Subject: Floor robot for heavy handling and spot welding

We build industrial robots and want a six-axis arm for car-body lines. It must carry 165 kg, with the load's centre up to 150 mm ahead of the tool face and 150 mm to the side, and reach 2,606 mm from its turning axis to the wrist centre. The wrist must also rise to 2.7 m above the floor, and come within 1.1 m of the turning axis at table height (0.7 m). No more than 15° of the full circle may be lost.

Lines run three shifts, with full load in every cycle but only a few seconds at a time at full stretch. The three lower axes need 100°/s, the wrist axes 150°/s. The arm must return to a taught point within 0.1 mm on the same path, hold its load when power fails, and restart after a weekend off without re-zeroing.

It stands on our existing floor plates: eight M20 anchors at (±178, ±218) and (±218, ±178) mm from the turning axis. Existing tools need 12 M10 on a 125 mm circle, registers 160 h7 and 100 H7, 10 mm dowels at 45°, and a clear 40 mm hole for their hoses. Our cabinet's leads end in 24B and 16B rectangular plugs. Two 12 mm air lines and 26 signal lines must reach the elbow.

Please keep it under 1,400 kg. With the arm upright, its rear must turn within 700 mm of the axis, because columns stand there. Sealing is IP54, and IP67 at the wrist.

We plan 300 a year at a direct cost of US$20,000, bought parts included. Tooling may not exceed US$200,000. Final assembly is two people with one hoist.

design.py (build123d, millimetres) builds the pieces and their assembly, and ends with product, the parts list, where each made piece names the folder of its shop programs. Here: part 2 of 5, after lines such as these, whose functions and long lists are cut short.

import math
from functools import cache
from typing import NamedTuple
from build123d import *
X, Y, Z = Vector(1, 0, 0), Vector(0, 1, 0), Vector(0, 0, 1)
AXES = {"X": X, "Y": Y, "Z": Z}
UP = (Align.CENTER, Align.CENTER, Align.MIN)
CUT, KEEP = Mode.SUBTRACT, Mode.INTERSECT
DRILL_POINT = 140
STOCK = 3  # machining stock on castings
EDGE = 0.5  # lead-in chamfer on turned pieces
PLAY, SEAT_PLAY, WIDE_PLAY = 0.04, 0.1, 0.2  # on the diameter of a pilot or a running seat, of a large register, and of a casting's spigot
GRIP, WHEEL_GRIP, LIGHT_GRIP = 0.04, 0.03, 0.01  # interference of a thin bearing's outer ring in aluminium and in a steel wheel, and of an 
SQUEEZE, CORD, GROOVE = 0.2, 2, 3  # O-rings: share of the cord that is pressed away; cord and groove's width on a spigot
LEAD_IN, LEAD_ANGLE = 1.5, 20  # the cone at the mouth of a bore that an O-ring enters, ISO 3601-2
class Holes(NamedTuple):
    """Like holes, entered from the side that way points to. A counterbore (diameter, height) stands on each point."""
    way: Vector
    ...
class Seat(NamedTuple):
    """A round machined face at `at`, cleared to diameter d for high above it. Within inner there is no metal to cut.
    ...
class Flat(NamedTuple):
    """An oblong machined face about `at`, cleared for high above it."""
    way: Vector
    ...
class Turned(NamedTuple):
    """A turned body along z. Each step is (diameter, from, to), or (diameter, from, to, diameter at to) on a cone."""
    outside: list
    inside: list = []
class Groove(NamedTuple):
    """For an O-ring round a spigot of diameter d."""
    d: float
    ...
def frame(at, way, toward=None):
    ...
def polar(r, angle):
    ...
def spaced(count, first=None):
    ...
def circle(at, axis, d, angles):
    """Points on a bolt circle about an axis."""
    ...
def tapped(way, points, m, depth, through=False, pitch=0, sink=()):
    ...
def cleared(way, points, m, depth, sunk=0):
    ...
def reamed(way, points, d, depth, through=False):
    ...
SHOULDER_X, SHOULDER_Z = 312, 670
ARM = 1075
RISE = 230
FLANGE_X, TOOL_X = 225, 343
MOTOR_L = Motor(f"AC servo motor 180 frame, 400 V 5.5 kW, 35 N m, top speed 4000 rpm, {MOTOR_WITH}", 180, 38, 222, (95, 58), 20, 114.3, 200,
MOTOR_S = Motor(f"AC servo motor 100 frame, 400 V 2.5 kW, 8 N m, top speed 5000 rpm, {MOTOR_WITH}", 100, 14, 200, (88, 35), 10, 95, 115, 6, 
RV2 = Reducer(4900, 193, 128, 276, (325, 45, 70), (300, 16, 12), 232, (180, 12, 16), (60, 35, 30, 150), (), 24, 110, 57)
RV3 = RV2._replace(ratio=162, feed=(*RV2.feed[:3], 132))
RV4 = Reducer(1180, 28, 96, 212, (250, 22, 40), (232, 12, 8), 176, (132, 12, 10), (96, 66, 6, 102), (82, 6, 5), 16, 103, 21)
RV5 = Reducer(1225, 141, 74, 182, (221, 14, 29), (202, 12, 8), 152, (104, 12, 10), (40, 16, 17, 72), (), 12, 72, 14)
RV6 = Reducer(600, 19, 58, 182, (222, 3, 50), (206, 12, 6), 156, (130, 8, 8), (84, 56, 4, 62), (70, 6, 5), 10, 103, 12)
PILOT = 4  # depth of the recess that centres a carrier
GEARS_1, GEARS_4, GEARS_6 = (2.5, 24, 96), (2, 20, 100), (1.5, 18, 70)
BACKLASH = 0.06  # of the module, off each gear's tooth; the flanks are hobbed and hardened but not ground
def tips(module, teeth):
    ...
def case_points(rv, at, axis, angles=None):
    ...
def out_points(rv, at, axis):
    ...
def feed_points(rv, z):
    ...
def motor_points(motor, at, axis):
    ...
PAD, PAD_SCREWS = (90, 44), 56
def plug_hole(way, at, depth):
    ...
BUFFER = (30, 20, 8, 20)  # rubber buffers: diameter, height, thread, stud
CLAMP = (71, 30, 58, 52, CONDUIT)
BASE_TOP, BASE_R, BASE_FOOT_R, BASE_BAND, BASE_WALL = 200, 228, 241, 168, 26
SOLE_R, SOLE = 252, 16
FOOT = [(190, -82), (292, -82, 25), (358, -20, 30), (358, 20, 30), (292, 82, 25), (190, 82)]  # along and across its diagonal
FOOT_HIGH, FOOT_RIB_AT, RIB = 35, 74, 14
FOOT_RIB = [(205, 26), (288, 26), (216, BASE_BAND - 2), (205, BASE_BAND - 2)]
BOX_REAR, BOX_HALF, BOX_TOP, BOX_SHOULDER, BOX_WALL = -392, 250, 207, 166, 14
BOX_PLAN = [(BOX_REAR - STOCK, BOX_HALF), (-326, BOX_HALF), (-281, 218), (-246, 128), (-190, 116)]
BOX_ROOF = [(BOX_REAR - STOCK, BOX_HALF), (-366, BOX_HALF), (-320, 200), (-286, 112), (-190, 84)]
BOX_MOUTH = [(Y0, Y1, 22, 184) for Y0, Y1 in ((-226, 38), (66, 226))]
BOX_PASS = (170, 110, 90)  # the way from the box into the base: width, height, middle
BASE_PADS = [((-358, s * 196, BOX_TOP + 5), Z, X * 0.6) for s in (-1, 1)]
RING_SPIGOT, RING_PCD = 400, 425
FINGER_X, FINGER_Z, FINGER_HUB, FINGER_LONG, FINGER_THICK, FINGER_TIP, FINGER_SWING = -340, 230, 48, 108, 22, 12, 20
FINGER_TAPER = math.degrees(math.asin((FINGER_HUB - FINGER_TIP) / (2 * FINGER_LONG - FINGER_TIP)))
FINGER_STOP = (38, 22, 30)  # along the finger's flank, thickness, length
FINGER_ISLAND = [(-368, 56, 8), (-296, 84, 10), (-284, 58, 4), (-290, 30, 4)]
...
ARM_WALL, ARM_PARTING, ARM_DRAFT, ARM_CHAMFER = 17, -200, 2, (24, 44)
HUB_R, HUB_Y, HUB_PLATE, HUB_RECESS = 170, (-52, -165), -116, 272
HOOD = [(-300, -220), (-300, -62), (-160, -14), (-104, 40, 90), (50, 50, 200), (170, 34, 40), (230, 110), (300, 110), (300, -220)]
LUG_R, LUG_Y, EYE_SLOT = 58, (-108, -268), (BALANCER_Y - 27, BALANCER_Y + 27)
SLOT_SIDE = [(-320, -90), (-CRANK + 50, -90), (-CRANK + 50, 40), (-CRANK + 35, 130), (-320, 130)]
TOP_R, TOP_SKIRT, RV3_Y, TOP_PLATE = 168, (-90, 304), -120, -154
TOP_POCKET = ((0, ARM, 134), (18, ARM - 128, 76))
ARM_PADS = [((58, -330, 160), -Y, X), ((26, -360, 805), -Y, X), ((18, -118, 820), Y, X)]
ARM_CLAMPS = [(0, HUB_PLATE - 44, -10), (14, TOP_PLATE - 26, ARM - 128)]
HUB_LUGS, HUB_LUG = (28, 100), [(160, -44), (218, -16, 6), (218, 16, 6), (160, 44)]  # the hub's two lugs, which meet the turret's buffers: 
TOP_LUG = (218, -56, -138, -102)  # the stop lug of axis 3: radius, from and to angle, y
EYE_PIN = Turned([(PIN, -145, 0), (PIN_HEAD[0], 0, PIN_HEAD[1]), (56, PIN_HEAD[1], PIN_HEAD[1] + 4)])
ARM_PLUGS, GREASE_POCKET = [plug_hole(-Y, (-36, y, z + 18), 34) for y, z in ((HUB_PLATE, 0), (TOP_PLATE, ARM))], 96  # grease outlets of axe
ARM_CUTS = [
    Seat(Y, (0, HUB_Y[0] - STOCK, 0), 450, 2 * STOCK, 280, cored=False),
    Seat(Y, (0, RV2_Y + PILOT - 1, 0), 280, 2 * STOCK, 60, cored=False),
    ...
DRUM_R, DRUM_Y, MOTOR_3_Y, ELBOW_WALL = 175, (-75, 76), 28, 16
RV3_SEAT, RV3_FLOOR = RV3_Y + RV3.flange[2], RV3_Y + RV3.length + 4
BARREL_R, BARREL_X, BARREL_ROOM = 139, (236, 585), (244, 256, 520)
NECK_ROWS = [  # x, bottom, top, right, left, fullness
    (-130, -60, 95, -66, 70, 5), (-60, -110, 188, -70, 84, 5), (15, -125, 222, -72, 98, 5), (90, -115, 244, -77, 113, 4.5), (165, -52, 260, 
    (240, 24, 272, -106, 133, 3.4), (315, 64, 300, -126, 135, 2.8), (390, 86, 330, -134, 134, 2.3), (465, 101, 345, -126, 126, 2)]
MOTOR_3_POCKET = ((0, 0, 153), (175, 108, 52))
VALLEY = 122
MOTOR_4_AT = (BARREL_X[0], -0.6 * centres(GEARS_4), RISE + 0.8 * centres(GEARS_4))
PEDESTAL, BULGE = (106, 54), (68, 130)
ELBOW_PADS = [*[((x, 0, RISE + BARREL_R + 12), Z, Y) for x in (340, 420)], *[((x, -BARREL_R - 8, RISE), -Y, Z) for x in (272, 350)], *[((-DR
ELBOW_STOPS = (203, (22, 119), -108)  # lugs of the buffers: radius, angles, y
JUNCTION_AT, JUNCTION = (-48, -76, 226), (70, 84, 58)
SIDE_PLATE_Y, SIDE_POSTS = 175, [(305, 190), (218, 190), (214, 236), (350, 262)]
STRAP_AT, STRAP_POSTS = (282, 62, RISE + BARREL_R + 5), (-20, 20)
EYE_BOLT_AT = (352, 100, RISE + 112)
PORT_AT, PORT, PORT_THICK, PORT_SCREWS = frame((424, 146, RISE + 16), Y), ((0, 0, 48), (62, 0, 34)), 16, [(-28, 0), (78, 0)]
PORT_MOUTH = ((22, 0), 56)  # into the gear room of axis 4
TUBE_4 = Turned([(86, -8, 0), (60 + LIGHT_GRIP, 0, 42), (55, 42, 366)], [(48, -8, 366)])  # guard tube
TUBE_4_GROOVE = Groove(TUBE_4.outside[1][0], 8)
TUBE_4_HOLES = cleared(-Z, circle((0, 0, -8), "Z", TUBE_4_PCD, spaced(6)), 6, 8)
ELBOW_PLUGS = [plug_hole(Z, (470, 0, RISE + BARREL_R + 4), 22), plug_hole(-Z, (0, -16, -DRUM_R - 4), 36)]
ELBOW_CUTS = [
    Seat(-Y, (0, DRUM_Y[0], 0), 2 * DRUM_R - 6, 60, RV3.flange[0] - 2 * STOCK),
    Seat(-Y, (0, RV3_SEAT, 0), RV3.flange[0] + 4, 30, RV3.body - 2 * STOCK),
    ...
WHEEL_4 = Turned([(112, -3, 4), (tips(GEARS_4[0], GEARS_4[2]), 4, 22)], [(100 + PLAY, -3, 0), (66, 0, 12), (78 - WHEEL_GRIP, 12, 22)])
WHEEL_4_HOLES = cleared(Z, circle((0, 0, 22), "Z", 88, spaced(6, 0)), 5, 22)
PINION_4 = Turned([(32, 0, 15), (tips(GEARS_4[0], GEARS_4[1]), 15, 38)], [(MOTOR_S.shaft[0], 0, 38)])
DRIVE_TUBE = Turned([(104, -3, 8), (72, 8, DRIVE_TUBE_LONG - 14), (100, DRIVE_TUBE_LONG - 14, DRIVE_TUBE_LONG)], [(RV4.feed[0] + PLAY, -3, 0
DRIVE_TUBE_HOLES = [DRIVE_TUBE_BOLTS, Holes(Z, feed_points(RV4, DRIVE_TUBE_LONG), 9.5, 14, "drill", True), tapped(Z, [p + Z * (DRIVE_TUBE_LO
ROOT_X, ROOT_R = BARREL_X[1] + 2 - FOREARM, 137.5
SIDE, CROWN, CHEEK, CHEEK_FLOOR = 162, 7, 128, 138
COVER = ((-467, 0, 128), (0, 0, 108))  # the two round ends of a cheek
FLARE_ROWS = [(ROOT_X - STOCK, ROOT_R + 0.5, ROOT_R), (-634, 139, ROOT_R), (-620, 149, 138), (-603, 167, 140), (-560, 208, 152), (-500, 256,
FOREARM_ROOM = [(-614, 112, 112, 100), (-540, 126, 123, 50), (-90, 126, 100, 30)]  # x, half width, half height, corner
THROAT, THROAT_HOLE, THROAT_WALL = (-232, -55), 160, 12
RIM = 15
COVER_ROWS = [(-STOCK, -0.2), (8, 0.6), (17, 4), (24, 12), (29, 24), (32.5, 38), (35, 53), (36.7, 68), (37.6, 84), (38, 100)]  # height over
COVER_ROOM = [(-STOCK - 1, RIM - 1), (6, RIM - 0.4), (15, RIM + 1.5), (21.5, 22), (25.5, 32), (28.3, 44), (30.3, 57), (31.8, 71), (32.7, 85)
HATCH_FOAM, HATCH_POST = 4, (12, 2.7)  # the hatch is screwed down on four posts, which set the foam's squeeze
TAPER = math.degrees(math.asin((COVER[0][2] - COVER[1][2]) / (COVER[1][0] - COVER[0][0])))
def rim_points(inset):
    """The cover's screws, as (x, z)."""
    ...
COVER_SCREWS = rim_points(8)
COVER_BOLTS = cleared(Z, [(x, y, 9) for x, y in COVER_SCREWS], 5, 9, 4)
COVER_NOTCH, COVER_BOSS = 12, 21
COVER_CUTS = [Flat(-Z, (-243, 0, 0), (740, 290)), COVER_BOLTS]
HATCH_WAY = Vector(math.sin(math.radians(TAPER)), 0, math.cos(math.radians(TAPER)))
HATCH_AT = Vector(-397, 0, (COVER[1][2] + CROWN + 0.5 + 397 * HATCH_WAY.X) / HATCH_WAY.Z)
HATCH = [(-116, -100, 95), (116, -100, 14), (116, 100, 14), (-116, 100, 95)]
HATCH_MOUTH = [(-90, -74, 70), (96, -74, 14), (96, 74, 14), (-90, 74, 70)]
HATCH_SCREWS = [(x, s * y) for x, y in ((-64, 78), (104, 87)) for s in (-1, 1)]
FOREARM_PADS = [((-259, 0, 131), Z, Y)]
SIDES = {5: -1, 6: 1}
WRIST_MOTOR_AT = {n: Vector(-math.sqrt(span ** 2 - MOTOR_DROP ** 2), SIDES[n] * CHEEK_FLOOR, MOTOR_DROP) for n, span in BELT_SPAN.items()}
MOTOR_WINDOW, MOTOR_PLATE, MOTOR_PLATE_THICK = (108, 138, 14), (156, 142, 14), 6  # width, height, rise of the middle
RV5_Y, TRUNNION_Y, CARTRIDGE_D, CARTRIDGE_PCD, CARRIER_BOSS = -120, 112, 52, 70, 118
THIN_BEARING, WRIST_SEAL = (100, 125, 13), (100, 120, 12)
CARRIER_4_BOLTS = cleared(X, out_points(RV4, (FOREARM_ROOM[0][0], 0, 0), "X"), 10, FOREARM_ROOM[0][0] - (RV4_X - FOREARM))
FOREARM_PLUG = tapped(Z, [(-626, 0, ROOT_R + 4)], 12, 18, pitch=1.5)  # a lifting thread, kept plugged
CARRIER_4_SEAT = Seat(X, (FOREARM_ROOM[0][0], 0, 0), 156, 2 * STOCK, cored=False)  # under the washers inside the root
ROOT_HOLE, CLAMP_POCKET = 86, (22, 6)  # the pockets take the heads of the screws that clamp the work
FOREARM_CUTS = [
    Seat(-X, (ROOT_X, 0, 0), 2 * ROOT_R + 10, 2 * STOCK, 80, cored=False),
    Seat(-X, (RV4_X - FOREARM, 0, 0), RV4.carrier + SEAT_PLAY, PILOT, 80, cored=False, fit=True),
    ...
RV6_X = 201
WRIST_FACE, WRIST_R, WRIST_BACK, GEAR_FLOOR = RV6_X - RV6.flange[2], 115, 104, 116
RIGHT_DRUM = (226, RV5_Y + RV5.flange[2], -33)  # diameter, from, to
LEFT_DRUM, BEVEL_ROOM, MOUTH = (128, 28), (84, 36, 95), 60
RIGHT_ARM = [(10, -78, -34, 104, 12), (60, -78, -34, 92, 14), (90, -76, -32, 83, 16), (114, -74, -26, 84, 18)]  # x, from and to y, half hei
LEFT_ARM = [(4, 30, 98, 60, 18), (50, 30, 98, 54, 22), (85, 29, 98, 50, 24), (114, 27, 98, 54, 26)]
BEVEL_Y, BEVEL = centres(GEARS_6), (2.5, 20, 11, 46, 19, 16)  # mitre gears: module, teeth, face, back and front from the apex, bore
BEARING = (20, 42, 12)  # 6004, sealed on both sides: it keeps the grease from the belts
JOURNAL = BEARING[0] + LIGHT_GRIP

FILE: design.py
SHAFT_BEARINGS = (BEVEL[3], 98)
CIRCLIP = (44.5, 1.75, 1.85)  # DIN 472 42: groove, ring, groove's width
TRUNNION_PCD = 80
PLUG_6_X, PLUG_6_SINK = 130, (24, 4)  # the plugs of reducer 6 lie flush in the drum
# Grease plugs of the mitre gears, of reducer 5 and of reducer 6: the inlets, then the outlets
WRIST_PLUGS = [plug_hole(-X, (-LEFT_DRUM[0] / 2 - 2, BEVEL_Y, 0), 26), plug_hole(Y, (-53, RIGHT_DRUM[2] + 4, -53), 15), plug_hole(-Z, (PLUG_6_X, 0, PLUG_6_SINK[1] - WRIST_R), 22),
               plug_hole(-Z, (0, BEVEL_Y, -LEFT_DRUM[0] / 2 - 2), 26), plug_hole(Y, (45, RIGHT_DRUM[2] + 4, -70), 15), plug_hole(Z, (PLUG_6_X, 0, WRIST_R - PLUG_6_SINK[1]), 22)._replace(sink=PLUG_6_SINK)]
WRIST_CUTS = [
    Seat(X, (WRIST_FACE, 0, 0), 2 * WRIST_R + 10, 2 * STOCK, RV6.body - 2 * STOCK, cored=False),
    Seat(X, (GEAR_FLOOR, 0, 0), RV6.body + SEAT_PLAY, 40, 50, fit=True, mouth=WRIST_FACE),
    Seat(X, (GEAR_FLOOR - 8, 0, 0), 72, 9, 50, cored=False, fit=True),
    Seat(X, (SHAFT_BEARINGS[0], BEVEL_Y, 0), BEARING[1], GEAR_FLOOR - SHAFT_BEARINGS[0] + 1, BEARING[1] - 2 * STOCK, fit=True),
    Seat(-Y, (0, RIGHT_DRUM[1], 0), RIGHT_DRUM[0] + 2, 30, RV5.body - 2 * STOCK),
    Seat(-Y, (0, RV5_Y + RV5.length + 3, 0), RV5.body + SEAT_PLAY, 55, fit=True, mouth=RIGHT_DRUM[1]),
    Seat(Y, (0, TRUNNION_Y, 0), LEFT_DRUM[0] + 30, 2 * STOCK, MOUTH - 2 * STOCK, cored=False),
    Seat(Y, (0, BEVEL_ROOM[2] - 4, 0), MOUTH + PLAY, 26, MOUTH, fit=True, mouth=TRUNNION_Y),
    tapped(X, case_points(RV6, (WRIST_FACE, 0, 0), "X"), 6, 14),
    tapped(-Y, case_points(RV5, (0, RIGHT_DRUM[1], 0), "Y"), 8, 18),
    tapped(Y, circle((0, TRUNNION_Y, 0), "Y", TRUNNION_PCD, spaced(8)), 6, 12),
    *WRIST_PLUGS,
]
# Shafts and their housings inside the wrist, along z from the wrist centre
CROSS_BEARINGS, PULLEY_Y = (TRUNNION_Y, 134), CHEEK_FLOOR + MOTOR_S.shaft[1]
PULLEY_LONG, HOUSING_END = 33, 149.5
HOUSING_BORE = [(36, TRUNNION_Y - 8, TRUNNION_Y), (BEARING[1], TRUNNION_Y, HOUSING_END)]
WRIST_TRUNNION = Turned([(MOUTH, TRUNNION_Y - 8, TRUNNION_Y), (THIN_BEARING[0] + LIGHT_GRIP, TRUNNION_Y, CHEEK_FLOOR), (106, CHEEK_FLOOR, HOUSING_END)], HOUSING_BORE)
WRIST_TRUNNION_HOLES = cleared(Z, circle((0, 0, 142), "Z", TRUNNION_PCD, spaced(8)), 6, 142 - TRUNNION_Y, 8)
CARTRIDGE = Turned([(CARTRIDGE_D, TRUNNION_Y - 8, CHEEK_FLOOR), (84, CHEEK_FLOOR, HOUSING_END)], HOUSING_BORE)
CARTRIDGE_HOLES = cleared(Z, circle((0, 0, 142), "Z", CARTRIDGE_PCD, spaced(4)), 6, 142 - CHEEK_FLOOR, 8)
WRIST_TRUNNION_GROOVE, CARTRIDGE_GROOVE = Groove(MOUTH, TRUNNION_Y - 5.5), Groove(CARTRIDGE_D, TRUNNION_Y - 4)
CROSS_SHAFT = Turned([(BEVEL[5], BEVEL_Y + BEVEL[4] + 1, TRUNNION_Y + 0.5), (JOURNAL, TRUNNION_Y + 0.5, TRUNNION_Y + BEARING[2]), (25, TRUNNION_Y + BEARING[2], CROSS_BEARINGS[1]),
                      (JOURNAL, CROSS_BEARINGS[1], PULLEY_Y - 0.5), (MOTOR_S.shaft[0], PULLEY_Y - 0.5, PULLEY_Y + PULLEY_LONG - 1)])
BEVEL_KEY, PULLEY_KEY = (5, 5, 20, 3), (6, 6, 25, 3.5)  # DIN 6885 A: width, height, length, depth in the shaft
PINION_6_X = (120, 136)
PINION_SHAFT = Turned([(BEVEL[5], BEVEL[4] + 1, BEVEL[3] + 0.5), (JOURNAL, BEVEL[3] + 0.5, SHAFT_BEARINGS[1] + BEARING[2]), (23, SHAFT_BEARINGS[1] + BEARING[2], PINION_6_X[0]), (tips(GEARS_6[0], GEARS_6[1]), *PINION_6_X)])
SPACER = Turned([(25, 0, SHAFT_BEARINGS[1] - SHAFT_BEARINGS[0] - BEARING[2])], [(20.2, 0, SHAFT_BEARINGS[1] - SHAFT_BEARINGS[0] - BEARING[2])])
WHEEL_6 = Turned([(92, -2.5, 4), (tips(GEARS_6[0], GEARS_6[2]), 4, 18)], [(RV6.feed[0] + PLAY, -2.5, 0), (54, 0, 18)])
WHEEL_6_HOLES = cleared(Z, feed_points(RV6, 12), 5, 12, 6)
TUBE_6 = Turned([(50, WRIST_BACK, FLANGE_X - 9), (58, FLANGE_X - 9, FLANGE_X - 4)], [(44, WRIST_BACK, FLANGE_X - 4)])

# Tool flanges: 12 M10 on 160 with registers 186 h7 and 110 H7; 12 M10 on 125 with registers 160 h7 and 100 H7
FLANGE = Turned([(186, RV6_X - 2, FLANGE_X)], [(RV6.carrier + PLAY, RV6_X - 2, RV6_X), (49.95, RV6_X, FLANGE_X - 9), (94, FLANGE_X - 9, FLANGE_X - 6), (110, FLANGE_X - 6, FLANGE_X)])
FLANGE_BOLTS = cleared(Z, out_points(RV6, (0, 0, FLANGE_X - 9), "Z"), 8, FLANGE_X - 9 - RV6_X, 9)
FLANGE_HOLES = [FLANGE_BOLTS, tapped(Z, circle((0, 0, FLANGE_X), "Z", 160, spaced(12)), 10, FLANGE_X - RV6_X + 2, True), reamed(Z, circle((0, 0, FLANGE_X), "Z", 160, (120, 300)), 10, 12)]
DOWEL_AT = FLANGE_HOLES[2].points[0] - Z * 11  # the register centres the extension and one pin sets its angle, as in ISO 9409-1
EXTENSION = Turned([(110 - SEAT_PLAY, FLANGE_X - 5, FLANGE_X), (192, FLANGE_X, FLANGE_X + 14), (186, FLANGE_X + 14, TOOL_X - 18, 164), (160, TOOL_X - 18, TOOL_X)], [(94, FLANGE_X - 5, TOOL_X - 15), (100, TOOL_X - 15, TOOL_X)])
WINDOW_Z, WINDOW_FLOOR = FLANGE_X + 14, 24
WINDOW = [(-39, WINDOW_Z, 9), (39, WINDOW_Z, 9), (35, WINDOW_Z + 62, 30), (-35, WINDOW_Z + 62, 30)]
EXTENSION_BOLTS = cleared(-Z, circle((0, 0, FLANGE_X), "Z", 160, [a + s * 15 for a in spaced(4, 0) for s in (-1, 1)]), 10, WINDOW_Z - FLANGE_X)
EXTENSION_HOLES = [EXTENSION_BOLTS, reamed(-Z, circle((0, 0, FLANGE_X), "Z", 160, (120, 300)), 10, 10),
                   tapped(Z, circle((0, 0, TOOL_X), "Z", 125, spaced(12, 0)), 10, 20), reamed(Z, circle((0, 0, TOOL_X), "Z", 125, (45, 225)), 10, 15)]


# ================================================================ sketches and features that the pieces share
def outline(points):
    """A polygon; a third number rounds that corner."""
    with BuildSketch() as sketch:
        corners = [tuple(p[:2]) for p in points]
        turning = sum(a[0] * b[1] - a[1] * b[0] for a, b in zip(corners, corners[1:] + corners[:1]))
        Polygon(*(corners if turning > 0 else corners[::-1]), align=None)
        for p in points:
            if len(p) > 2:
                fillet(sketch.vertices().sort_by_distance((p[0], p[1], 0))[0], p[2])
    return sketch.sketch


def oblong(at, width, height, corner=0):
    with BuildSketch() as sketch:
        with Locations(tuple(at)):
            RectangleRounded(width, height, corner) if corner else Rectangle(width, height)
    return sketch.sketch


def disc(at, d):
    with BuildSketch() as sketch:
        with Locations(tuple(at)):
            Circle(d / 2)
    return sketch.sketch


def capsule(a, b, inset=0):
    """Two circles (u, v, radius) and their tangents."""
    p, q, big, small = Vector(a[:2]), Vector(b[:2]), a[2] - inset, b[2] - inset
    along = (q - p).normalized()
    lean = math.degrees(math.acos((big - small) / (q - p).length))
    left, right = along.rotate(Axis.Z, lean), along.rotate(Axis.Z, -lean)
    with BuildSketch() as sketch:
        with BuildLine():
            Line(p + right * big, q + right * small)
            ThreePointArc(q + right * small, q + along * small, q + left * small)
            Line(q + left * small, p + left * big)
            ThreePointArc(p + left * big, p - along * big, p + right * big)
        make_face()
    return sketch.sketch


def across(axis, at):
    return {"X": Plane.YZ.offset(at), "Y": Plane.XZ.offset(-at), "Z": Plane.XY.offset(at)}[axis]


def slab(sketch, axis, start, end, mode=Mode.ADD):
    """Extrudes a sketch along an axis; it is drawn in (y, z), (x, z) or (x, y)."""
    extrude(across(axis, min(start, end)) * sketch, amount=abs(end - start), dir=AXES[axis], mode=mode)


def boss(at, way, d, length, mode=Mode.ADD):
    with Locations(*[frame(p, way) for p in (at if isinstance(at, list) else [at])]):
        Cylinder(d / 2, length, align=UP, mode=mode)


def spun(section, mode=Mode.ADD, plane=Plane.XY):
    """Revolves a section of (radius, z) points about the plane's normal."""
    revolve(plane * (Plane.XZ * outline(section)), Axis(plane.origin, plane.z_dir), mode=mode)


def pads(places, deep=22):
    for at, way, along in places:
        half = [(-PAD[0] / 2, 12, 11), (0, PAD[1] / 2 + 2, 70), (PAD[0] / 2, 12, 11)]
        corners = [(u * along.length, s * v * along.length, r * along.length) for s in (1, -1) for u, v, r in half[::s]]
        extrude(frame(at, way, along) * outline(corners), amount=deep, dir=-way)


def drilled_depth(holes):
    """How deep the drill's full diameter goes."""
    return holes.depth + (1 if holes.through else {"tap": 3 * holes.pitch, "ream": 2, "drill": 0}[holes.kind])


def drill_size(holes):
    return {"tap": round(round((holes.d - holes.pitch) * 20) / 20, 2), "ream": holes.d - 0.3, "drill": holes.d}[holes.kind]


def cutter(feature, stock=0):
    """The metal that a machined feature takes away, less the stock that the casting keeps on it."""
    with BuildPart() as metal:
        if isinstance(feature, Seat):
            boss((0, 0, stock), Z, feature.d - 2 * stock, feature.high)
            if feature.fit == "boss":
                boss((0, 0, -1), Z, feature.inner, feature.high + 2, CUT)
            if feature.mouth is not None and not stock:
                r, foot, top = feature.d / 2, feature.deep - LEAD_IN, feature.deep + 1
                spun([(0, foot), (r, foot), (r + (top - foot) * math.tan(math.radians(LEAD_ANGLE)), top), (0, top)])
        elif isinstance(feature, Flat):
            slab(oblong((0, 0), feature.size[0] - 2 * stock, feature.size[1] - 2 * stock, feature.corner), "Z", stock, stock + feature.high)
        else:
            r, core, deep = feature.d / 2, drill_size(feature) / 2, drilled_depth(feature)
            mouth = [(0, feature.sink[1]), (feature.sink[0] / 2, feature.sink[1]), (feature.sink[0] / 2, 0), (r, 0)] if feature.sink else [(0, 1), (r, 1)]
            if feature.through:
                spun([*mouth, (r, -deep), (0, -deep)])
            else:
                step = [(r, -feature.depth), (core, -feature.depth)] if core < r else []
                spun([*mouth, *step, (core, -deep), (0, -deep - core / math.tan(math.radians(DRILL_POINT / 2)))])
    return [frame(p, feature.way).location * metal.part for p in (feature.points if isinstance(feature, Holes) else [feature.at])]


def machine(*features):
    for feature in features:
        if not isinstance(feature, Holes):
            add(cutter(feature), mode=CUT)
    holes = [metal for feature in features if isinstance(feature, Holes) for metal in cutter(feature)]
    if holes:
        add(holes, mode=CUT)


def core_out(features):
    """Seats that the casting already has, with their stock."""
    for feature in features:
        if not isinstance(feature, Holes) and feature.cored:
            add(cutter(feature, STOCK), mode=CUT)


def contour(steps, side):
    """The (radius, z) points of a turned outside (side 1) or bore (side -1), with a lead-in on each standing edge."""
    points = []
    for k, (d, start, end, *cone) in enumerate(steps):
        first, last = d / 2, (cone[0] if cone else d) / 2
        before = side * (first - (steps[k - 1][3] if len(steps[k - 1]) > 3 else steps[k - 1][0]) / 2) if k else 1
        after = side * (last - steps[k + 1][0] / 2) if k + 1 < len(steps) else 1
        points += [(first - side * EDGE, start), (first, start + EDGE)] if before >= 1 and not cone else [(first, start)]
        points += [(last, end - EDGE), (last - side * EDGE, end)] if after >= 1 and not cone else [(last, end)]
    return points


def turned(body):
    start, end = body.outside[0][1], body.outside[-1][2]
    spun(contour(body.outside, 1) + (contour(body.inside, -1)[::-1] or [(0, end), (0, start)]))


def flank(module, teeth, count=5):
    """(radius, half the tooth's angle) along an involute flank of 20 degrees, from root to tip."""
    pitch, involute = module * teeth / 2, lambda a: math.tan(a) - a
    base, root, tip = pitch * math.cos(math.radians(20)), pitch - 1.25 * module, pitch + module
    half = (math.pi / 2 - BACKLASH) * module / (2 * pitch) + involute(math.radians(20))
    low = max(base, root)
    points = [(r := low + (tip - low) * (k / (count - 1)) ** 1.5, math.degrees(half - involute(math.acos(min(base / r, 1))))) for k in range(count)]
    return [(root, points[0][1])] * (root < base) + points


def gear_outline(module, teeth):
    points = flank(module, teeth)
    with BuildSketch() as sketch:
        with BuildLine():
            for at in spaced(teeth, 0):
                for s in (-1, 1):
                    side = [polar(r, at + s * a) for r, a in points]
                    Spline(*side[-5:])
                    if len(side) > 5:
                        Line(*side[:2])
                (root, wide), (tip, narrow) = points[0], points[-1]
                ThreePointArc(polar(tip, at - narrow), polar(tip, at), polar(tip, at + narrow))
                ThreePointArc(polar(root, at + wide), polar(root, at + 180 / teeth), polar(root, at + 360 / teeth - wide))
        make_face()
    return sketch.sketch


def cut_teeth(module, teeth, start, end):
    with BuildSketch() as gaps:
        Circle(tips(module, teeth) / 2 + 2)
        add(gear_outline(module, teeth), mode=CUT)
    slab(gaps.sketch, "Z", start, end, CUT)


def keyway(bore, width, high, start, end):
    """A hub's keyway toward +x, DIN 6885."""
    slab(oblong(((bore / 2 + high + 0.3) / 2, 0), bore / 2 + high + 0.3, width), "Z", start, end, CUT)


def key_seat(shaft, key, middle):
    with BuildSketch() as seat:
        SlotOverall(key[2], key[0], rotation=90)
    extrude(Plane.YZ.offset(shaft / 2 - key[3]) * Pos(0, middle) * seat.sketch, amount=key[1] + 1, mode=CUT)


# ================================================================ castings: each as it leaves the sand, then machined
def mirrored(half):
    return half + [(x, -y, *corner) for x, y, *corner in half[::-1]]


@cache
def base_casting():
    with BuildPart() as box_room:
        slab(outline(mirrored([(BOX_REAR + 20, BOX_HALF - BOX_WALL), (-331, BOX_HALF - BOX_WALL), (-293, 209), (-257, 116), (-240, 108)])), "Z", BOX_WALL, BOX_SHOULDER - 4)
        slab(outline(mirrored([(BOX_REAR + 20, 212), (-336, 196), (-298, 106), (-250, 82)])), "Z", BOX_SHOULDER - 4, BOX_TOP - BOX_WALL - 6)
        for y0, y1, z0, z1 in BOX_MOUTH:
            slab(oblong(((y0 + y1) / 2, (z0 + z1) / 2), y1 - y0, z1 - z0, 22), "X", BOX_REAR - 2 * STOCK, BOX_REAR + 22)
        slab(oblong((0, BOX_PASS[2]), *BOX_PASS[:2], 30), "X", -270, -170)
        boss((FINGER_X, 0, PIVOT_FLOOR - 38), Z, 40, 30, CUT)
        slab(oblong((EARTH_INSIDE[1], BOX_WALL), 26, 2 * (EARTH_INSIDE[2] + 13 - BOX_WALL), 10), "X", EARTH_INSIDE[0], EARTH_INSIDE[0] + 24, CUT)
    with BuildPart() as foot:
        slab(outline(FOOT), "Z", -STOCK, FOOT_HIGH)
        fillet(foot.edges().group_by(Axis.Z)[-1].filter_by(lambda e: e.center().X > FOOT[0][0] + 1), 4)
    with BuildPart() as rib:
        slab(outline(FOOT_RIB), "Y", -RIB / 2, RIB / 2)
        fillet(rib.edges().sort_by(SortBy.LENGTH)[-2:], 5)
    with BuildPart() as base:
        spun([(0, -STOCK), (SOLE_R, -STOCK), (SOLE_R, SOLE, 5), (BASE_FOOT_R - 1, SOLE, 4), (BASE_R, BASE_BAND - 22), (BASE_R, BASE_TOP + STOCK), (0, BASE_TOP + STOCK)])
        spun([(BASE_R - 10, BASE_BAND), (BASE_R + 2, BASE_BAND), (BASE_R + 1, BASE_TOP + STOCK), (BASE_R - 10, BASE_TOP + STOCK)])
        for turn in spaced(4):
            add(Rot(0, 0, turn) * foot.part)
            for s in (-1, 1):
                if abs(turn + s * 20 - 180) > 40:
                    add(Rot(0, 0, turn) * Pos(0, s * FOOT_RIB_AT) * rib.part)
        slab(outline(mirrored(BOX_PLAN)), "Z", -STOCK, BOX_SHOULDER)
        loft([across("Z", BOX_SHOULDER) * outline(mirrored(BOX_PLAN)), across("Z", BOX_TOP) * outline(mirrored(BOX_ROOF))], ruled=True)
        pads(BASE_PADS, 16)
        boss((FINGER_X, 0, BOX_TOP - 10), Z, FINGER_HUB + 4, FINGER_Z + STOCK - BOX_TOP + 10)
        reach, thick, long = FINGER_STOP
        slab(outline(mirrored(FINGER_ISLAND)), "Z", BOX_TOP - 12, FINGER_Z - STOCK)
        for s in (-1, 1):  # the finger swings until a flank lies on one of these two blocks
            block = oblong((reach, s * ((FINGER_HUB + thick) / 2 + 0.5)), long, thick, 5)
            slab(Pos(FINGER_X, 0) * Rot(0, 0, s * (FINGER_SWING - FINGER_TAPER)) * block, "Z", BOX_TOP - 6, FINGER_Z + FINGER_THICK - 4)
        inner = BASE_FOOT_R - BASE_WALL
        spun([(0, -10), (inner - 14, -10), (inner - 14, SOLE + 4), (inner, SOLE + 18), (inner - 10, BASE_BAND - 30), (RING_SPIGOT / 2 - STOCK, BASE_BAND - 10), (RING_SPIGOT / 2 - STOCK, BOX_TOP + 5), (0, BOX_TOP + 5)], CUT)
        boss((0, 0, BASE_TOP + STOCK), Z, 2 * BASE_R + 10, 12, CUT)
        add(box_room.part, mode=CUT)
        core_out(BASE_CUTS)
    return base.part


def machined(casting, cuts):
    with BuildPart() as piece:
        add(casting)
        machine(*cuts)
    return piece.part


def make_base():
    return machined(base_casting(), BASE_CUTS)


@cache
def ring_casting():
    wide, narrow, rim = RING_LUG
    with BuildPart() as lug:
        loft([across("Z", RING_LEDGE - 2) * oblong((211, 0), 27, wide), across("Z", rim) * oblong((210, 0), 25, (wide + narrow) / 2), across("Z", RING_TOP - 1) * oblong((202, 0), 9, narrow)], ruled=True)
    with BuildPart() as ring:
        spun(RING_SECTION)
        with PolarLocations(0, 16):
            add(lug.part)
    return ring.part


def make_adapter_ring():
    return machined(ring_casting(), RING_CUTS)


def turret_skin(wall=0):
    """A smooth body through oval sections, round at the rear and drawn out to the shoulder."""
    sections = []
    for z, rear, front, widest, half in TURRET_ROWS[:len(TURRET_ROWS) - bool(wall)]:
        points = [(widest + c * ((front - widest if c > 0 else widest - rear) - wall), s * (half - wall), z) for c, s in (polar(1, a) for a in spaced(24, -90))]
        oval = Edge.make_spline([Vector(p) for p in points], periodic=True, parameters=list(range(25)))
        sections.append(Wire([Edge.make_spline([Vector(p) for p in (points * 2)[k:k + 4]], [oval.tangent_at(Vector(points[j % 24])) for j in (k, k + 3)]) for k in range(0, 24, 3)]))
    return Solid.make_loft(sections)


@cache
def turret_casting():
    axis_2 = lambda y: (SHOULDER_X, y, SHOULDER_Z)
    with BuildSketch() as side:
        add(disc(SHOULDER, 2 * SHOULDER_R))
        front = Vector(SHOULDER) + Vector(polar(SHOULDER_R, -22))
        foot = front + Vector(polar((front.Y - TURRET_Z + STOCK) / math.cos(math.radians(22)), -112))
        add(outline([(front.X, front.Y), (foot.X, foot.Y), (-420, foot.Y), (-420, 790), (200, 790)]))
    with BuildSketch() as bowl:
        with BuildLine():
            Spline(*BOWL_RIM)
            Polyline(BOWL_RIM[-1], (BOWL_RIM[-1][0], 900), (BOWL_RIM[0][0], 900), BOWL_RIM[0])
        make_face()
    with BuildPart() as room:
        add(turret_skin(TURRET_WALL))
        slab(oblong((0, 0), 1200, 800), "Z", TURRET_FLOOR, 760, KEEP)
        slab(outline(BOWL_WALL), "Y", 0, 300, CUT)
        boss(axis_2(-300), Y, 2 * SHOULDER_R - 12, 300 + MOTOR_2_Y - 8, CUT)
        boss(axis_2(0), Y, MOTOR_2_RECESS + 32, 300, CUT)
    with BuildPart() as cradle:  # carries the balancer's outer trunnion
        slab(outline(CRADLE_SIDE), "Y", -400, 0)
        slab(outline(CRADLE_END), "X", -400, 200, KEEP)
    with BuildPart() as cradle_room:
        slab(outline(CRADLE_ROOM), "X", -400, 120)
        slab(oblong((-400, 0), 2 * (400 + CRADLE_WALL[0]), 2 * CRADLE_WALL[1]), "Y", -400, 10, CUT)
    with BuildPart() as spine:
        slab(outline(SPINE_SIDE), "Y", *SPINE)
        for window in SPINE_WINDOWS:
            slab(outline(window), "Y", -20, 20, CUT)
    with BuildPart() as turret:
        add(turret_skin())
        slab(side.sketch, "Y", -400, 400, KEEP)
        add(room.part, mode=CUT)
        slab(bowl.sketch, "Y", SPINE[0] - 5, 400, CUT)
        slab(oblong((100, DECK + 300), 1000, 600), "Y", -400, SPINE[0], CUT)
        add(cradle.part)
        add(cradle_room.part, mode=CUT)
        slab(outline(CRADLE_WINDOW), "Y", -400, -300, CUT)
        add(spine.part)
        boss(axis_2(TURRET_FACE - STOCK), Y, 2 * SHOULDER_R - 10, 30)
        for way, at in TRUNNION_FACES:
            extrude(frame(Vector(at) + way * STOCK, -way, -X) * disc((0, 0), TRUNNION_BOSS), amount=BRACKET_OUT - BRACKET_IN + STOCK)
        # gear housing of axis 1 and the seat of its motor
        spun([(0, TURRET_FLOOR - 5), (DOME / 2 + 6, TURRET_FLOOR - 5), (DOME / 2, DECK + 3, 14), (62, DECK + 3), (60, COLLAR_TOP), (0, COLLAR_TOP)])
        top = Vector(MOTOR_1_AT) + Z * STOCK
        slab(oblong(MOTOR_1_AT[:2], MOTOR_L.side + 6, MOTOR_L.side + 6, MOTOR_L.corner + 3), "Z", MOTOR_1_AT[2] - 6, 720, CUT)
        boss(top, -Z, 112, top.Z - TURRET_FLOOR + 5)
        boss(top, -Z, 146, 22)
        boss([p + Z * STOCK for p in motor_points(MOTOR_L, MOTOR_1_AT, "Z")], -Z, 27, top.Z - TURRET_FLOOR + 5)
        # lifting pads, the peg's boss, the seats of clamp, buffers and plugs
        for y, root in zip(LIFT_Y, LIFT_ROOT):
            for s in (-1, 1):
                slab(oblong((s * LIFT_X, LIFT_Z), *LIFT_PAD, 14), "Y", root, y)
        boss((PEG_X, 0, TURRET_Z - STOCK), Z, 54, 52)
        slab(oblong((TURRET_CLAMP[0], TURRET_CLAMP[2]), CLAMP[1] + 4, CLAMP[0] + 4, 8), "Y", TURRET_CLAMP[1], -365)
        _, angles, y = TURRET_STOPS
        for angle, s in zip(angles, (-1, 1)):
            post = outline([(out, s * back, *corner) for out, back, *corner in STOP_POST])
            for inward, start in ((0, y - BUFFER[0] / 2), (STOP_ROOT[0], SPINE[0])):
                slab(Pos(SHOULDER) * Rot(0, 0, angle) * Pos(-inward, 0) * post, "Y", start, STOP_ROOT[1])
        pads(TURRET_PADS, 26)
        for plug in TURRET_PLUGS:
            boss(plug.points[0], -plug.way, 28, 18)
        boss((0, 0, TURRET_Z - 10), Z, GEAR_ROOM_1[0], GEAR_ROOM_1[1] - TURRET_Z + 10, CUT)
        boss((0, 0, TURRET_Z), Z, 84, 130, CUT)
        boss(top + Z, -Z, 80, 103, CUT)
        boss(axis_2(MOTOR_2_Y + STOCK), Y, MOTOR_2_RECESS, 200, CUT)
        boss(Vector(axis_2(RV2_Y + RV2.length + 6)) + Z * RV2.body / 2, -Y, *GREASE_WAY, CUT)
        core_out(TURRET_CUTS)
    return turret.part


def turret_stops():
    """The faces that carry the two buffers of axis 2."""
    r, angles, y = TURRET_STOPS
    outs = [Vector(polar(1, a)[0], 0, polar(1, a)[1]) for a in angles]
    return [Plane(Vector(SHOULDER_X, y, SHOULDER_Z) + out * r, x_dir=out, z_dir=out.cross(Y) * s) for out, s in zip(outs, (1, -1))]


TURRET_CUTS += [tapped(face.z_dir, [face.origin], 8, 22) for face in turret_stops()]


def make_turret():
    return machined(turret_casting(), TURRET_CUTS)


def arm_skin(wall=0):
    """A smooth body through ten-sided sections with a crowned back and belly, drafted from the parting."""
    sections = []
    for z, rear, front, inner, outer, chamfer_wide in ARM_ROWS:
        z, rear, front, inner, outer = z - bool(wall) * 5 * (z < 0), rear + wall * (1.35 if z < 200 else 1), front - wall, inner - wall, outer + wall
        near, far = inner - ARM_CHAMFER[1] * (inner - outer) / 240, outer + ARM_CHAMFER[1] * (inner - outer) / 200
        parting = min(max(ARM_PARTING, far + 8), near - 8)
        lean = lambda y: abs(y - parting) * math.tan(math.radians(ARM_DRAFT))
        side = lambda x, s: [Vector(x - s * (lean(near) + ARM_CHAMFER[0]), inner - 8, z), Vector(x - s * lean(near), near - 6, z), Vector(x, parting, z), Vector(x - s * lean(far), far, z), Vector(x - s * (lean(far) + chamfer_wide), outer + 10, z)]
        a, b, middle = side(front, 1), side(rear, -1)[::-1], (front + rear) / 2
        edges = [Edge.make_line(p, q) for p, q in zip(a, a[1:])] + [Edge.make_three_point_arc(a[-1], (middle, outer, z), b[0])]
        edges += [Edge.make_line(p, q) for p, q in zip(b, b[1:])] + [Edge.make_three_point_arc(b[-1], (middle, inner, z), a[0])]
        sections.append(Wire(edges))
    return Solid.make_loft(sections)


def arm_side(inset):
    with BuildSketch() as side:
        add(disc((0, ARM), 2 * (TOP_R - inset)))
        add(outline([(-400, -100), (400, -100), (400, ARM - 330), (polar(TOP_R - inset, 20)[0], ARM + polar(TOP_R - inset, 20)[1]), (polar(TOP_R - inset, 160)[0], ARM + polar(TOP_R - inset, 160)[1]), (-400, ARM - 560)]))
    return side.sketch

@cache
def arm_casting():
    with BuildPart() as room:
        add(arm_skin(ARM_WALL))
        slab(arm_side(ARM_WALL + 2), "Y", -400, 0, KEEP)
        boss((0, HUB_PLATE, 0), Y, 2 * HUB_R - 20, 100, CUT)
        boss((0, TOP_PLATE, ARM), Y, 2 * TOP_R + 40, 100, CUT)
        slab(oblong((-CRANK, 0), 170, 330, 60), "Y", -400, 0, CUT)
    with BuildPart() as arm:
        add(arm_skin())
        slab(arm_side(0), "Y", -400, 0, KEEP)
        slab(outline(HOOD), "Y", -400, HUB_Y[1] + 2, CUT)
        spun([(0, -HUB_Y[0]), (HUB_R, -HUB_Y[0]), (HUB_R, -HUB_Y[1], 10), (0, -HUB_Y[1])], plane=frame((0, 0, 0), -Y))
        slab(capsule((-CRANK, 0, LUG_R), (-CRANK + 62, 38, 46)), "Y", *LUG_Y)
        boss((0, TOP_SKIRT[0], ARM), -Y, 2 * TOP_R - 6, 60)
        for angle in HUB_LUGS:
            slab(Rot(0, 0, angle) * outline(HUB_LUG), "Y", HUB_Y[0], -104)
        r, start, end, y = TOP_LUG
        slab(Pos(0, ARM) * outline([polar(150, start), (*polar(r, start), 6), (*polar(r, start - 16), 30), (*polar(176, (start + end) / 2), 90), (*polar(r, end + 16), 30), (*polar(r, end), 6), polar(150, end)]), "Y", y, -160)
        pads(ARM_PADS, 20)
        add(room.part, mode=CUT)
        boss((0, HUB_PLATE, 0), -Y, HUB_RECESS, HUB_PLATE - HUB_Y[1] + 1, CUT)
        slab(capsule(*TOP_POCKET), "Y", -400, TOP_PLATE - 30, CUT)
        boss((0, TOP_PLATE, ARM), -Y, RV3.out_screws[0] + 36, 31, CUT)
        slab(outline(SLOT_SIDE), "Y", *EYE_SLOT, CUT)
        for (x, y, z), root in zip(ARM_CLAMPS, (HUB_PLATE, TOP_PLATE)):
            slab(oblong((x, z), CLAMP[0] + 4, CLAMP[1] + 2, 8), "Y", y, root + 5)
        boss((0, RV2_Y + PILOT + STOCK - 1, 0), Y, 286, 40, CUT)
        boss((0, RV3_Y + PILOT + STOCK - 1, ARM), Y, TOP_SKIRT[1], 40, CUT)
        boss([Vector(0, RV2_Y - STOCK, 0), Vector(0, RV3_Y - STOCK, ARM)], Y, GREASE_POCKET, 20, CUT)
    return arm.part


def make_lower_arm():
    return machined(arm_casting(), ARM_CUTS)


def neck_skin(wall=0):
    sections = []
    for x, bottom, top, right, left, full in NECK_ROWS:
        bottom, top, right, left = bottom + wall * 1.3, top - wall * 1.1, right + wall, left - wall
        swell = lambda c: math.copysign(abs(c) ** (2 / full), c)
        points = [Vector(x, (left + right) / 2 + (left - right) / 2 * swell(c), (top + bottom) / 2 + (top - bottom) / 2 * swell(s)) for c, s in (polar(1, a) for a in spaced(20, 99))]
        sections.append(Wire([Edge.make_spline(points, periodic=True, parameters=list(range(21)))]))
    return Solid.make_loft(sections)


def elbow_stops():
    """The faces that carry the two buffers of axis 3."""
    r, angles, y = ELBOW_STOPS
    outs = [Vector(polar(1, a)[0], 0, polar(1, a)[1]) for a in angles]
    return [Plane(out * r + Y * y, x_dir=out, z_dir=out.cross(Y) * s) for out, s in zip(outs, (-1, 1))]


ELBOW_CUTS += [tapped(face.z_dir, [face.origin], 8, 22) for face in elbow_stops()]


@cache
def elbow_casting():
    axis_4 = lambda x: (x, 0, RISE)
    with BuildPart() as room:
        add(neck_skin(ELBOW_WALL))
        boss((0, -200, 0), Y, 2 * DRUM_R - 14, 200 + MOTOR_3_Y + 2 * STOCK, CUT)
        boss((0, -200, 0), Y, 2 * DRUM_R + 26, 200 + DRUM_Y[0] + ELBOW_WALL + 4, CUT)
        boss(axis_4(BARREL_X[0] + 2), X, 2 * BARREL_R - 3, 300, CUT)
        boss(axis_4(-200), X, VALLEY + 2 * ELBOW_WALL, 500, CUT)
        slab(oblong((-200, 0), 400, 800), "Y", -200, 200, CUT)
    with BuildPart() as elbow:
        spun([(0, DRUM_Y[0] - STOCK), (DRUM_R, DRUM_Y[0] - STOCK), (DRUM_R, DRUM_Y[1], 8), (0, DRUM_Y[1])], plane=frame((0, 0, 0), Y))
        add(neck_skin())
        spun([(0, BARREL_X[0] - STOCK), (BARREL_R, BARREL_X[0] - STOCK, 14), (BARREL_R, BARREL_X[1] + STOCK), (0, BARREL_X[1] + STOCK)], plane=frame(axis_4(0), X))
        # seat of motor 4, and the bulge over its pinion
        slab(oblong(MOTOR_4_AT[1:], PEDESTAL[0], PEDESTAL[0], 14), "X", BARREL_X[0] - STOCK, BARREL_X[0] + PEDESTAL[1])
        spun([(0, 20), (BULGE[0] / 2 + 4, 20), (BULGE[0] / 2 - 4, BULGE[1], 26), (0, BULGE[1])], plane=frame(MOTOR_4_AT, X))
        pads(ELBOW_PADS, 24)
        extrude(PORT_AT.offset(STOCK) * capsule(*PORT, -3), amount=-44)
        boss([Vector(x, SIDE_PLATE_Y + STOCK, z) for x, z in SIDE_POSTS], -Y, 24, 86)
        boss([Vector(STRAP_AT) + X * x for x in STRAP_POSTS], -Z, 24, 33)
        boss(EYE_BOLT_AT, -Z, 32, 43)
        slab(oblong(JUNCTION_AT[:2], JUNCTION[0] + 4, 40, 8), "Z", 186, JUNCTION_AT[2])
        for face, s in zip(elbow_stops(), (-1, 1)):
            extrude(face * oblong((-4, s * 22), 56, 80, 8), amount=-34)
            boss(face.origin, face.z_dir, BUFFER[0] + 6, 60, CUT)
        for plug in ELBOW_PLUGS:
            boss(plug.points[0], -plug.way, 28, 14)
        add(room.part, mode=CUT)
        slab(capsule(*MOTOR_3_POCKET), "Y", MOTOR_3_Y + STOCK, 160, CUT)
        spun([(0, DRUM_Y[1] - 8), (MOTOR_3_POCKET[0][2] - 2, DRUM_Y[1] - 8), (MOTOR_3_POCKET[0][2] + 48, DRUM_Y[1] + 52), (0, DRUM_Y[1] + 52)], CUT, frame((0, 0, 0), Y))
        boss(axis_4(BARREL_X[0] - STOCK), -X, VALLEY, 400, CUT)
        slab(oblong(MOTOR_4_AT[1:], PEDESTAL[0] + 10, PEDESTAL[0] + 10, 14), "X", 0, BARREL_X[0] - STOCK, CUT)
        spun([(0, BARREL_ROOM[1]), (BARREL_ROOM[0] / 2, BARREL_ROOM[1], 8), (BARREL_ROOM[0] / 2, BARREL_ROOM[2] - 16), (RV4.body / 2 - STOCK, BARREL_ROOM[2]), (0, BARREL_ROOM[2])], CUT, frame(axis_4(0), X))
        boss(Vector(MOTOR_4_AT) - X * 2 * STOCK, X, 50, 74, CUT)
        extrude(PORT_AT.offset(2 * STOCK) * disc(*PORT_MOUTH), amount=-50, mode=CUT)
        boss((0, RV3_FLOOR, -RV3.body / 2), -Y, *GREASE_WAY, CUT)
        core_out(ELBOW_CUTS)
    return elbow.part


def make_elbow_housing():
    return machined(elbow_casting(), ELBOW_CUTS)


def throat(wall=0):
    with BuildSketch() as plan:
        with BuildLine():
            EllipticalCenterArc((THROAT[1], 0), THROAT[1] - THROAT[0] + wall, CHEEK + wall, start_angle=90, arc_size=180)
            Polyline((THROAT[1], -CHEEK - wall), (200, -CHEEK - wall), (200, CHEEK + wall), (THROAT[1], CHEEK + wall))
        make_face()
    return plan.sketch


@cache
def forearm_casting():
    (rear, _, big), front = COVER
    tail = (rear - 300, 0, big + 300 * math.sin(math.radians(TAPER)))
    with BuildPart() as flare:
        ovals = []
        for x, half_wide, half_high in FLARE_ROWS:
            with BuildSketch(Plane.YZ.offset(x), mode=Mode.PRIVATE) as oval:
                Ellipse(half_wide, half_high)
            ovals.append(oval.sketch)
        loft(ovals)
        slab(oblong((0, 0), 700, 500), "X", FLARE_ROWS[-1][0], 200)
    with BuildPart() as room:
        loft([across("X", x) * oblong((0, 0), 2 * wide, 2 * high, corner) for x, wide, high, corner in FOREARM_ROOM], ruled=True)
        slab(throat(THROAT_WALL), "Z", -200, 200, CUT)
    with BuildSketch() as recess:
        add(capsule(*COVER, RIM))
        with Locations(*COVER_SCREWS):
            Circle(9, mode=CUT)
    with BuildPart() as forearm:
        loft([across("Y", y) * capsule(tail, front, -crown) for y, crown in ((-SIDE - STOCK, 0), (0, CROWN), (SIDE + STOCK, 0))], ruled=True)
        add(flare.part, mode=KEEP)
        slab(throat(), "Z", -200, 200, CUT)
        fillet([e for e in forearm.edges() if abs(e.center().Z) > 50 and THROAT[0] - 1 < e.bounding_box().min.X and 60 < e.bounding_box().max.Y < CHEEK + 1 or
                abs(e.center().Z) > 50 and THROAT[0] - 1 < e.bounding_box().min.X and -CHEEK - 1 < e.bounding_box().min.Y < -60 or abs(abs(e.center().Y) - CHEEK) < 0.1 and e.center().X > 50], 10)
        extrude(frame(HATCH_AT, HATCH_WAY) * outline(HATCH), amount=-17)
        boss([frame(HATCH_AT, HATCH_WAY).from_local_coords(p) for p in HATCH_SCREWS], HATCH_WAY, *HATCH_POST)
        pads(FOREARM_PADS, 14)
        boss((0, RV5_Y + STOCK, 0), -Y, CARRIER_BOSS, 14)
        boss(FOREARM_PLUG.points[0], -Z, 28, 12)
        boss((0, TRUNNION_Y + 1, 0), Y, 146, 20)
        add(room.part, mode=CUT)
        boss(CARRIER_4_SEAT.at, X, CARRIER_4_SEAT.d - 2, STOCK)
        for s in (-1, 1):
            slab(recess.sketch, "Y", s * (CHEEK_FLOOR + STOCK), s * (SIDE + 10), CUT)
        for n, at in WRIST_MOTOR_AT.items():
            slab(oblong((at.X, at.Z + MOTOR_WINDOW[2]), *MOTOR_WINDOW[:2], 10), "Y", SIDES[n] * 100, SIDES[n] * SIDE, CUT)
        extrude(frame(HATCH_AT + HATCH_WAY * 10, HATCH_WAY) * outline(HATCH_MOUTH), amount=-40, mode=CUT)
        boss((THROAT[0] - 30, 0, 0), X, THROAT_HOLE, 100, CUT)
        boss((ROOT_X - 10, 0, 0), X, ROOT_HOLE - 2 * STOCK, 50, CUT)
        boss((0, TRUNNION_Y - 2, 0), Y, WRIST_SEAL[1] - 2 * STOCK, 12, CUT)
        boss((0, RV5_Y + 2 * STOCK, 0), -Y, CARTRIDGE_D - 2 * STOCK, 40, CUT)
        boss([p - X * (CARRIER_4_BOLTS.depth - CLAMP_POCKET[1]) for p in CARRIER_4_BOLTS.points[::2]], -X, CLAMP_POCKET[0], 20, CUT)
        core_out(FOREARM_CUTS)
    return forearm.part


def make_forearm():
    return machined(forearm_casting(), FOREARM_CUTS)


def cover_skin(rows):
    """A long dome: the same section runs round both ends and along both flanks."""
    with BuildPart() as dome:
        loft([across("Z", z) * capsule(*COVER, inset) for z, inset in rows])
    return dome.part


@cache
def cover_casting():
    with BuildPart() as room:
        add(cover_skin(COVER_ROOM))
        boss([Vector(x, y, -2 * STOCK) for x, y in COVER_SCREWS], Z, COVER_BOSS, 50, CUT)
    with BuildPart() as cover:
        add(cover_skin(COVER_ROWS))
        add(room.part, mode=CUT)
        for screw, beyond in zip(COVER_SCREWS, rim_points(-6)):
            slab(capsule((*screw, COVER_NOTCH / 2), (*beyond, COVER_NOTCH / 2)), "Z", COVER_BOLTS.depth + 2, 40, CUT)
    return cover.part


def make_side_cover():
    return machined(cover_casting(), COVER_CUTS)


@cache
def wrist_casting():
    with BuildPart() as wrist:
        spun([(0, WRIST_BACK), (WRIST_R, WRIST_BACK, 14), (WRIST_R, WRIST_FACE + STOCK), (0, WRIST_FACE + STOCK)], plane=frame((0, 0, 0), X, Z))
        d, start, end = RIGHT_DRUM
        spun([(0, start - STOCK), (d / 2, start - STOCK), (d / 2, end - 26), (d / 2 - 6, end - 22), (d / 2 - 6, end, 8), (0, end)], plane=frame((0, 0, 0), Y, -X))
        loft([across("X", x) * oblong(((y0 + y1) / 2, 0), y1 - y0, 2 * half, corner) for x, y0, y1, half, corner in RIGHT_ARM])
        d, start = LEFT_DRUM
        spun([(0, start), (d / 2, start, 8), (d / 2, start + 50), (d / 2 - 10, TRUNNION_Y + STOCK), (0, TRUNNION_Y + STOCK)], plane=frame((0, 0, 0), Y))
        loft([across("X", x) * oblong(((y0 + y1) / 2, 0), y1 - y0, 2 * half, corner) for x, y0, y1, half, corner in LEFT_ARM])
        for plug in WRIST_PLUGS[:2] + WRIST_PLUGS[3:5]:
            boss(plug.points[0], -plug.way, 26, 12)
        boss(WRIST_PLUGS[2].points[0], -Z, PLUG_6_SINK[0], 10, CUT)
        boss((0, BEVEL_ROOM[1], 0), Y, BEVEL_ROOM[0], BEVEL_ROOM[2] - BEVEL_ROOM[1], CUT)
        boss((WRIST_BACK - 30, 0, 0), X, 54, 60, CUT)
        boss((30, BEVEL_Y, 0), X, BEARING[1] - 2 * STOCK, WRIST_FACE - 30, CUT)
        core_out(WRIST_CUTS)
    return wrist.part


def make_wrist_body():
    with BuildPart() as wrist:
        add(machined(wrist_casting(), WRIST_CUTS))
        boss((SHAFT_BEARINGS[1] + BEARING[2], BEVEL_Y, 0), X, CIRCLIP[0], CIRCLIP[2], CUT)
    return wrist.part


@cache
def shell_casting():
    start, end = SHELL_Z[0] - STOCK, SHELL_Z[1] + STOCK
    inner = SHELL_R - SHELL_WALL
    with BuildPart() as shell:
        boss((0, 0, start), Z, 2 * SHELL_R, end - start)
        boss((-SHELL_BOSS[1] - STOCK, 0, 0), X, SHELL_BOSS[0], 2 * (SHELL_BOSS[1] + STOCK))
        fillet(shell.edges().filter_by(GeomType.BSPLINE), 5)
        spun([(0, start), (SHELL_LIP, start), (SHELL_LIP, start + 34), (inner, start + 56), (inner, end - 56), (SHELL_LIP, end - 34), (SHELL_LIP, end), (0, end)], CUT)
        for s in (-1, 1):  # pads behind the needle bearings
            boss((s * (SHELL_LIP + 2), 0, 0), s * X, NEEDLES[1] + 14, 12)
    return shell.part


def make_balancer_shell():
    return machined(shell_casting(), SHELL_CUTS)


@cache
def head_casting():
    with BuildPart() as head:
        spun(HEAD_SECTION)
        for turn in spaced(4, 0):  # four facets on the nose
            extrude(Rot(0, 0, turn) * (Plane.XZ * outline([(SHELL_R + 1.5, 26), (SHELL_R - 10, HEAD_LONG), (SHELL_R + 10, HEAD_LONG), (SHELL_R + 10, 26)])), amount=90, both=True, mode=CUT)
    return head.part


def make_balancer_head():
    return machined(head_casting(), HEAD_CUTS)


@cache
def end_casting():
    with BuildPart() as end:
        spun(END_SECTION)
    return end.part


def make_balancer_end():
    return machined(end_casting(), END_CUTS)


# ================================================================ turned and milled pieces
def ring_groove(groove):
    add(make_ring(groove.bottom, groove.d + 1, groove.start, groove.start + GROOVE), mode=CUT)


def plain_turned(body, *holes, groove=None):
    with BuildPart() as piece:
        turned(body)
        if groove:
            ring_groove(groove)
        machine(*holes)
    return piece.part


def make_guard_tube_1():
    return plain_turned(TUBE_1, TUBE_1_HOLES, groove=TUBE_1_GROOVE)


def make_guard_tube_4():
    return plain_turned(TUBE_4, TUBE_4_HOLES, groove=TUBE_4_GROOVE)


def make_guard_tube_6():
    return plain_turned(TUBE_6)


def make_drive_tube():
    return plain_turned(DRIVE_TUBE, *DRIVE_TUBE_HOLES)


def gear_wheel(body, gears, holes):
    with BuildPart() as wheel:
        turned(body)
        cut_teeth(gears[0], gears[2], *body.outside[-1][1:])
        machine(holes)
    return wheel.part


def make_wheel_1():
    return gear_wheel(WHEEL_1, GEARS_1, WHEEL_1_HOLES)


def make_wheel_4():
    return gear_wheel(WHEEL_4, GEARS_4, WHEEL_4_HOLES)


def make_wheel_6():
    return gear_wheel(WHEEL_6, GEARS_6, WHEEL_6_HOLES)


def motor_pinion(body, gears, motor):
    with BuildPart() as pinion:
        turned(body)
        cut_teeth(*gears[:2], *body.outside[-1][1:])
        keyway(motor.shaft[0], *motor.key, *body.inside[0][1:])
    return pinion.part


def make_pinion_1():
    return motor_pinion(PINION_1, GEARS_1, MOTOR_L)


def make_pinion_4():
    return motor_pinion(PINION_4, GEARS_4, MOTOR_S)


def end_tap(body, way, m=6, depth=16):
    return tapped(way, [(0, 0, body.outside[-1][2] if way.Z > 0 else body.outside[0][1])], m, depth)


BEVEL_KEY_AT, PULLEY_KEY_AT = (BEVEL[3] + BEVEL[4]) / 2 + 0.5, PULLEY_Y + PULLEY_LONG / 2 - 0.5


def make_pinion_shaft():
    with BuildPart() as shaft:
        turned(PINION_SHAFT)
        cut_teeth(*GEARS_6[:2], *PINION_6_X)
        key_seat(BEVEL[5], BEVEL_KEY, BEVEL_KEY_AT)
        machine(end_tap(PINION_SHAFT, -Z))
    return shaft.part


def make_cross_shaft():
    with BuildPart() as shaft:
        turned(CROSS_SHAFT)
        key_seat(BEVEL[5], BEVEL_KEY, BEVEL_Y + BEVEL_KEY_AT)
        key_seat(MOTOR_S.shaft[0], PULLEY_KEY, PULLEY_KEY_AT)
        machine(end_tap(CROSS_SHAFT, -Z), end_tap(CROSS_SHAFT, Z))
    return shaft.part


def make_bearing_spacer():
    return plain_turned(SPACER)


HOUSING_GROOVE = CROSS_BEARINGS[1] + BEARING[2]


def shaft_housing(body, holes, groove):
    with BuildPart() as housing:
        turned(body)
        ring_groove(groove)
        boss((0, 0, HOUSING_GROOVE), Z, CIRCLIP[0], CIRCLIP[2], CUT)
        machine(holes)
    return housing.part


def make_wrist_trunnion():
    return shaft_housing(WRIST_TRUNNION, WRIST_TRUNNION_HOLES, WRIST_TRUNNION_GROOVE)


def make_bearing_cartridge():
    return shaft_housing(CARTRIDGE, CARTRIDGE_HOLES, CARTRIDGE_GROOVE)


def make_tool_flange():
    return plain_turned(FLANGE, *FLANGE_HOLES)


def make_extension_flange():
    with BuildPart() as flange:
        turned(EXTENSION)
        for turn in spaced(4, 0):
            extrude(Rot(0, 0, turn) * (across("X", WINDOW_FLOOR) * outline(WINDOW)), amount=80, mode=CUT)
        machine(*EXTENSION_HOLES)
    return flange.part


def make_trunnion_pin():
    return plain_turned(TRUNNION_PIN, PIN_HOLES)


def make_eye_pin():
    return plain_turned(EYE_PIN, PIN_HOLES)


def make_balancer_rod():
    return plain_turned(ROD_STEPS)


def make_spring_plate():
    return plain_turned(SPRING_PLATE)
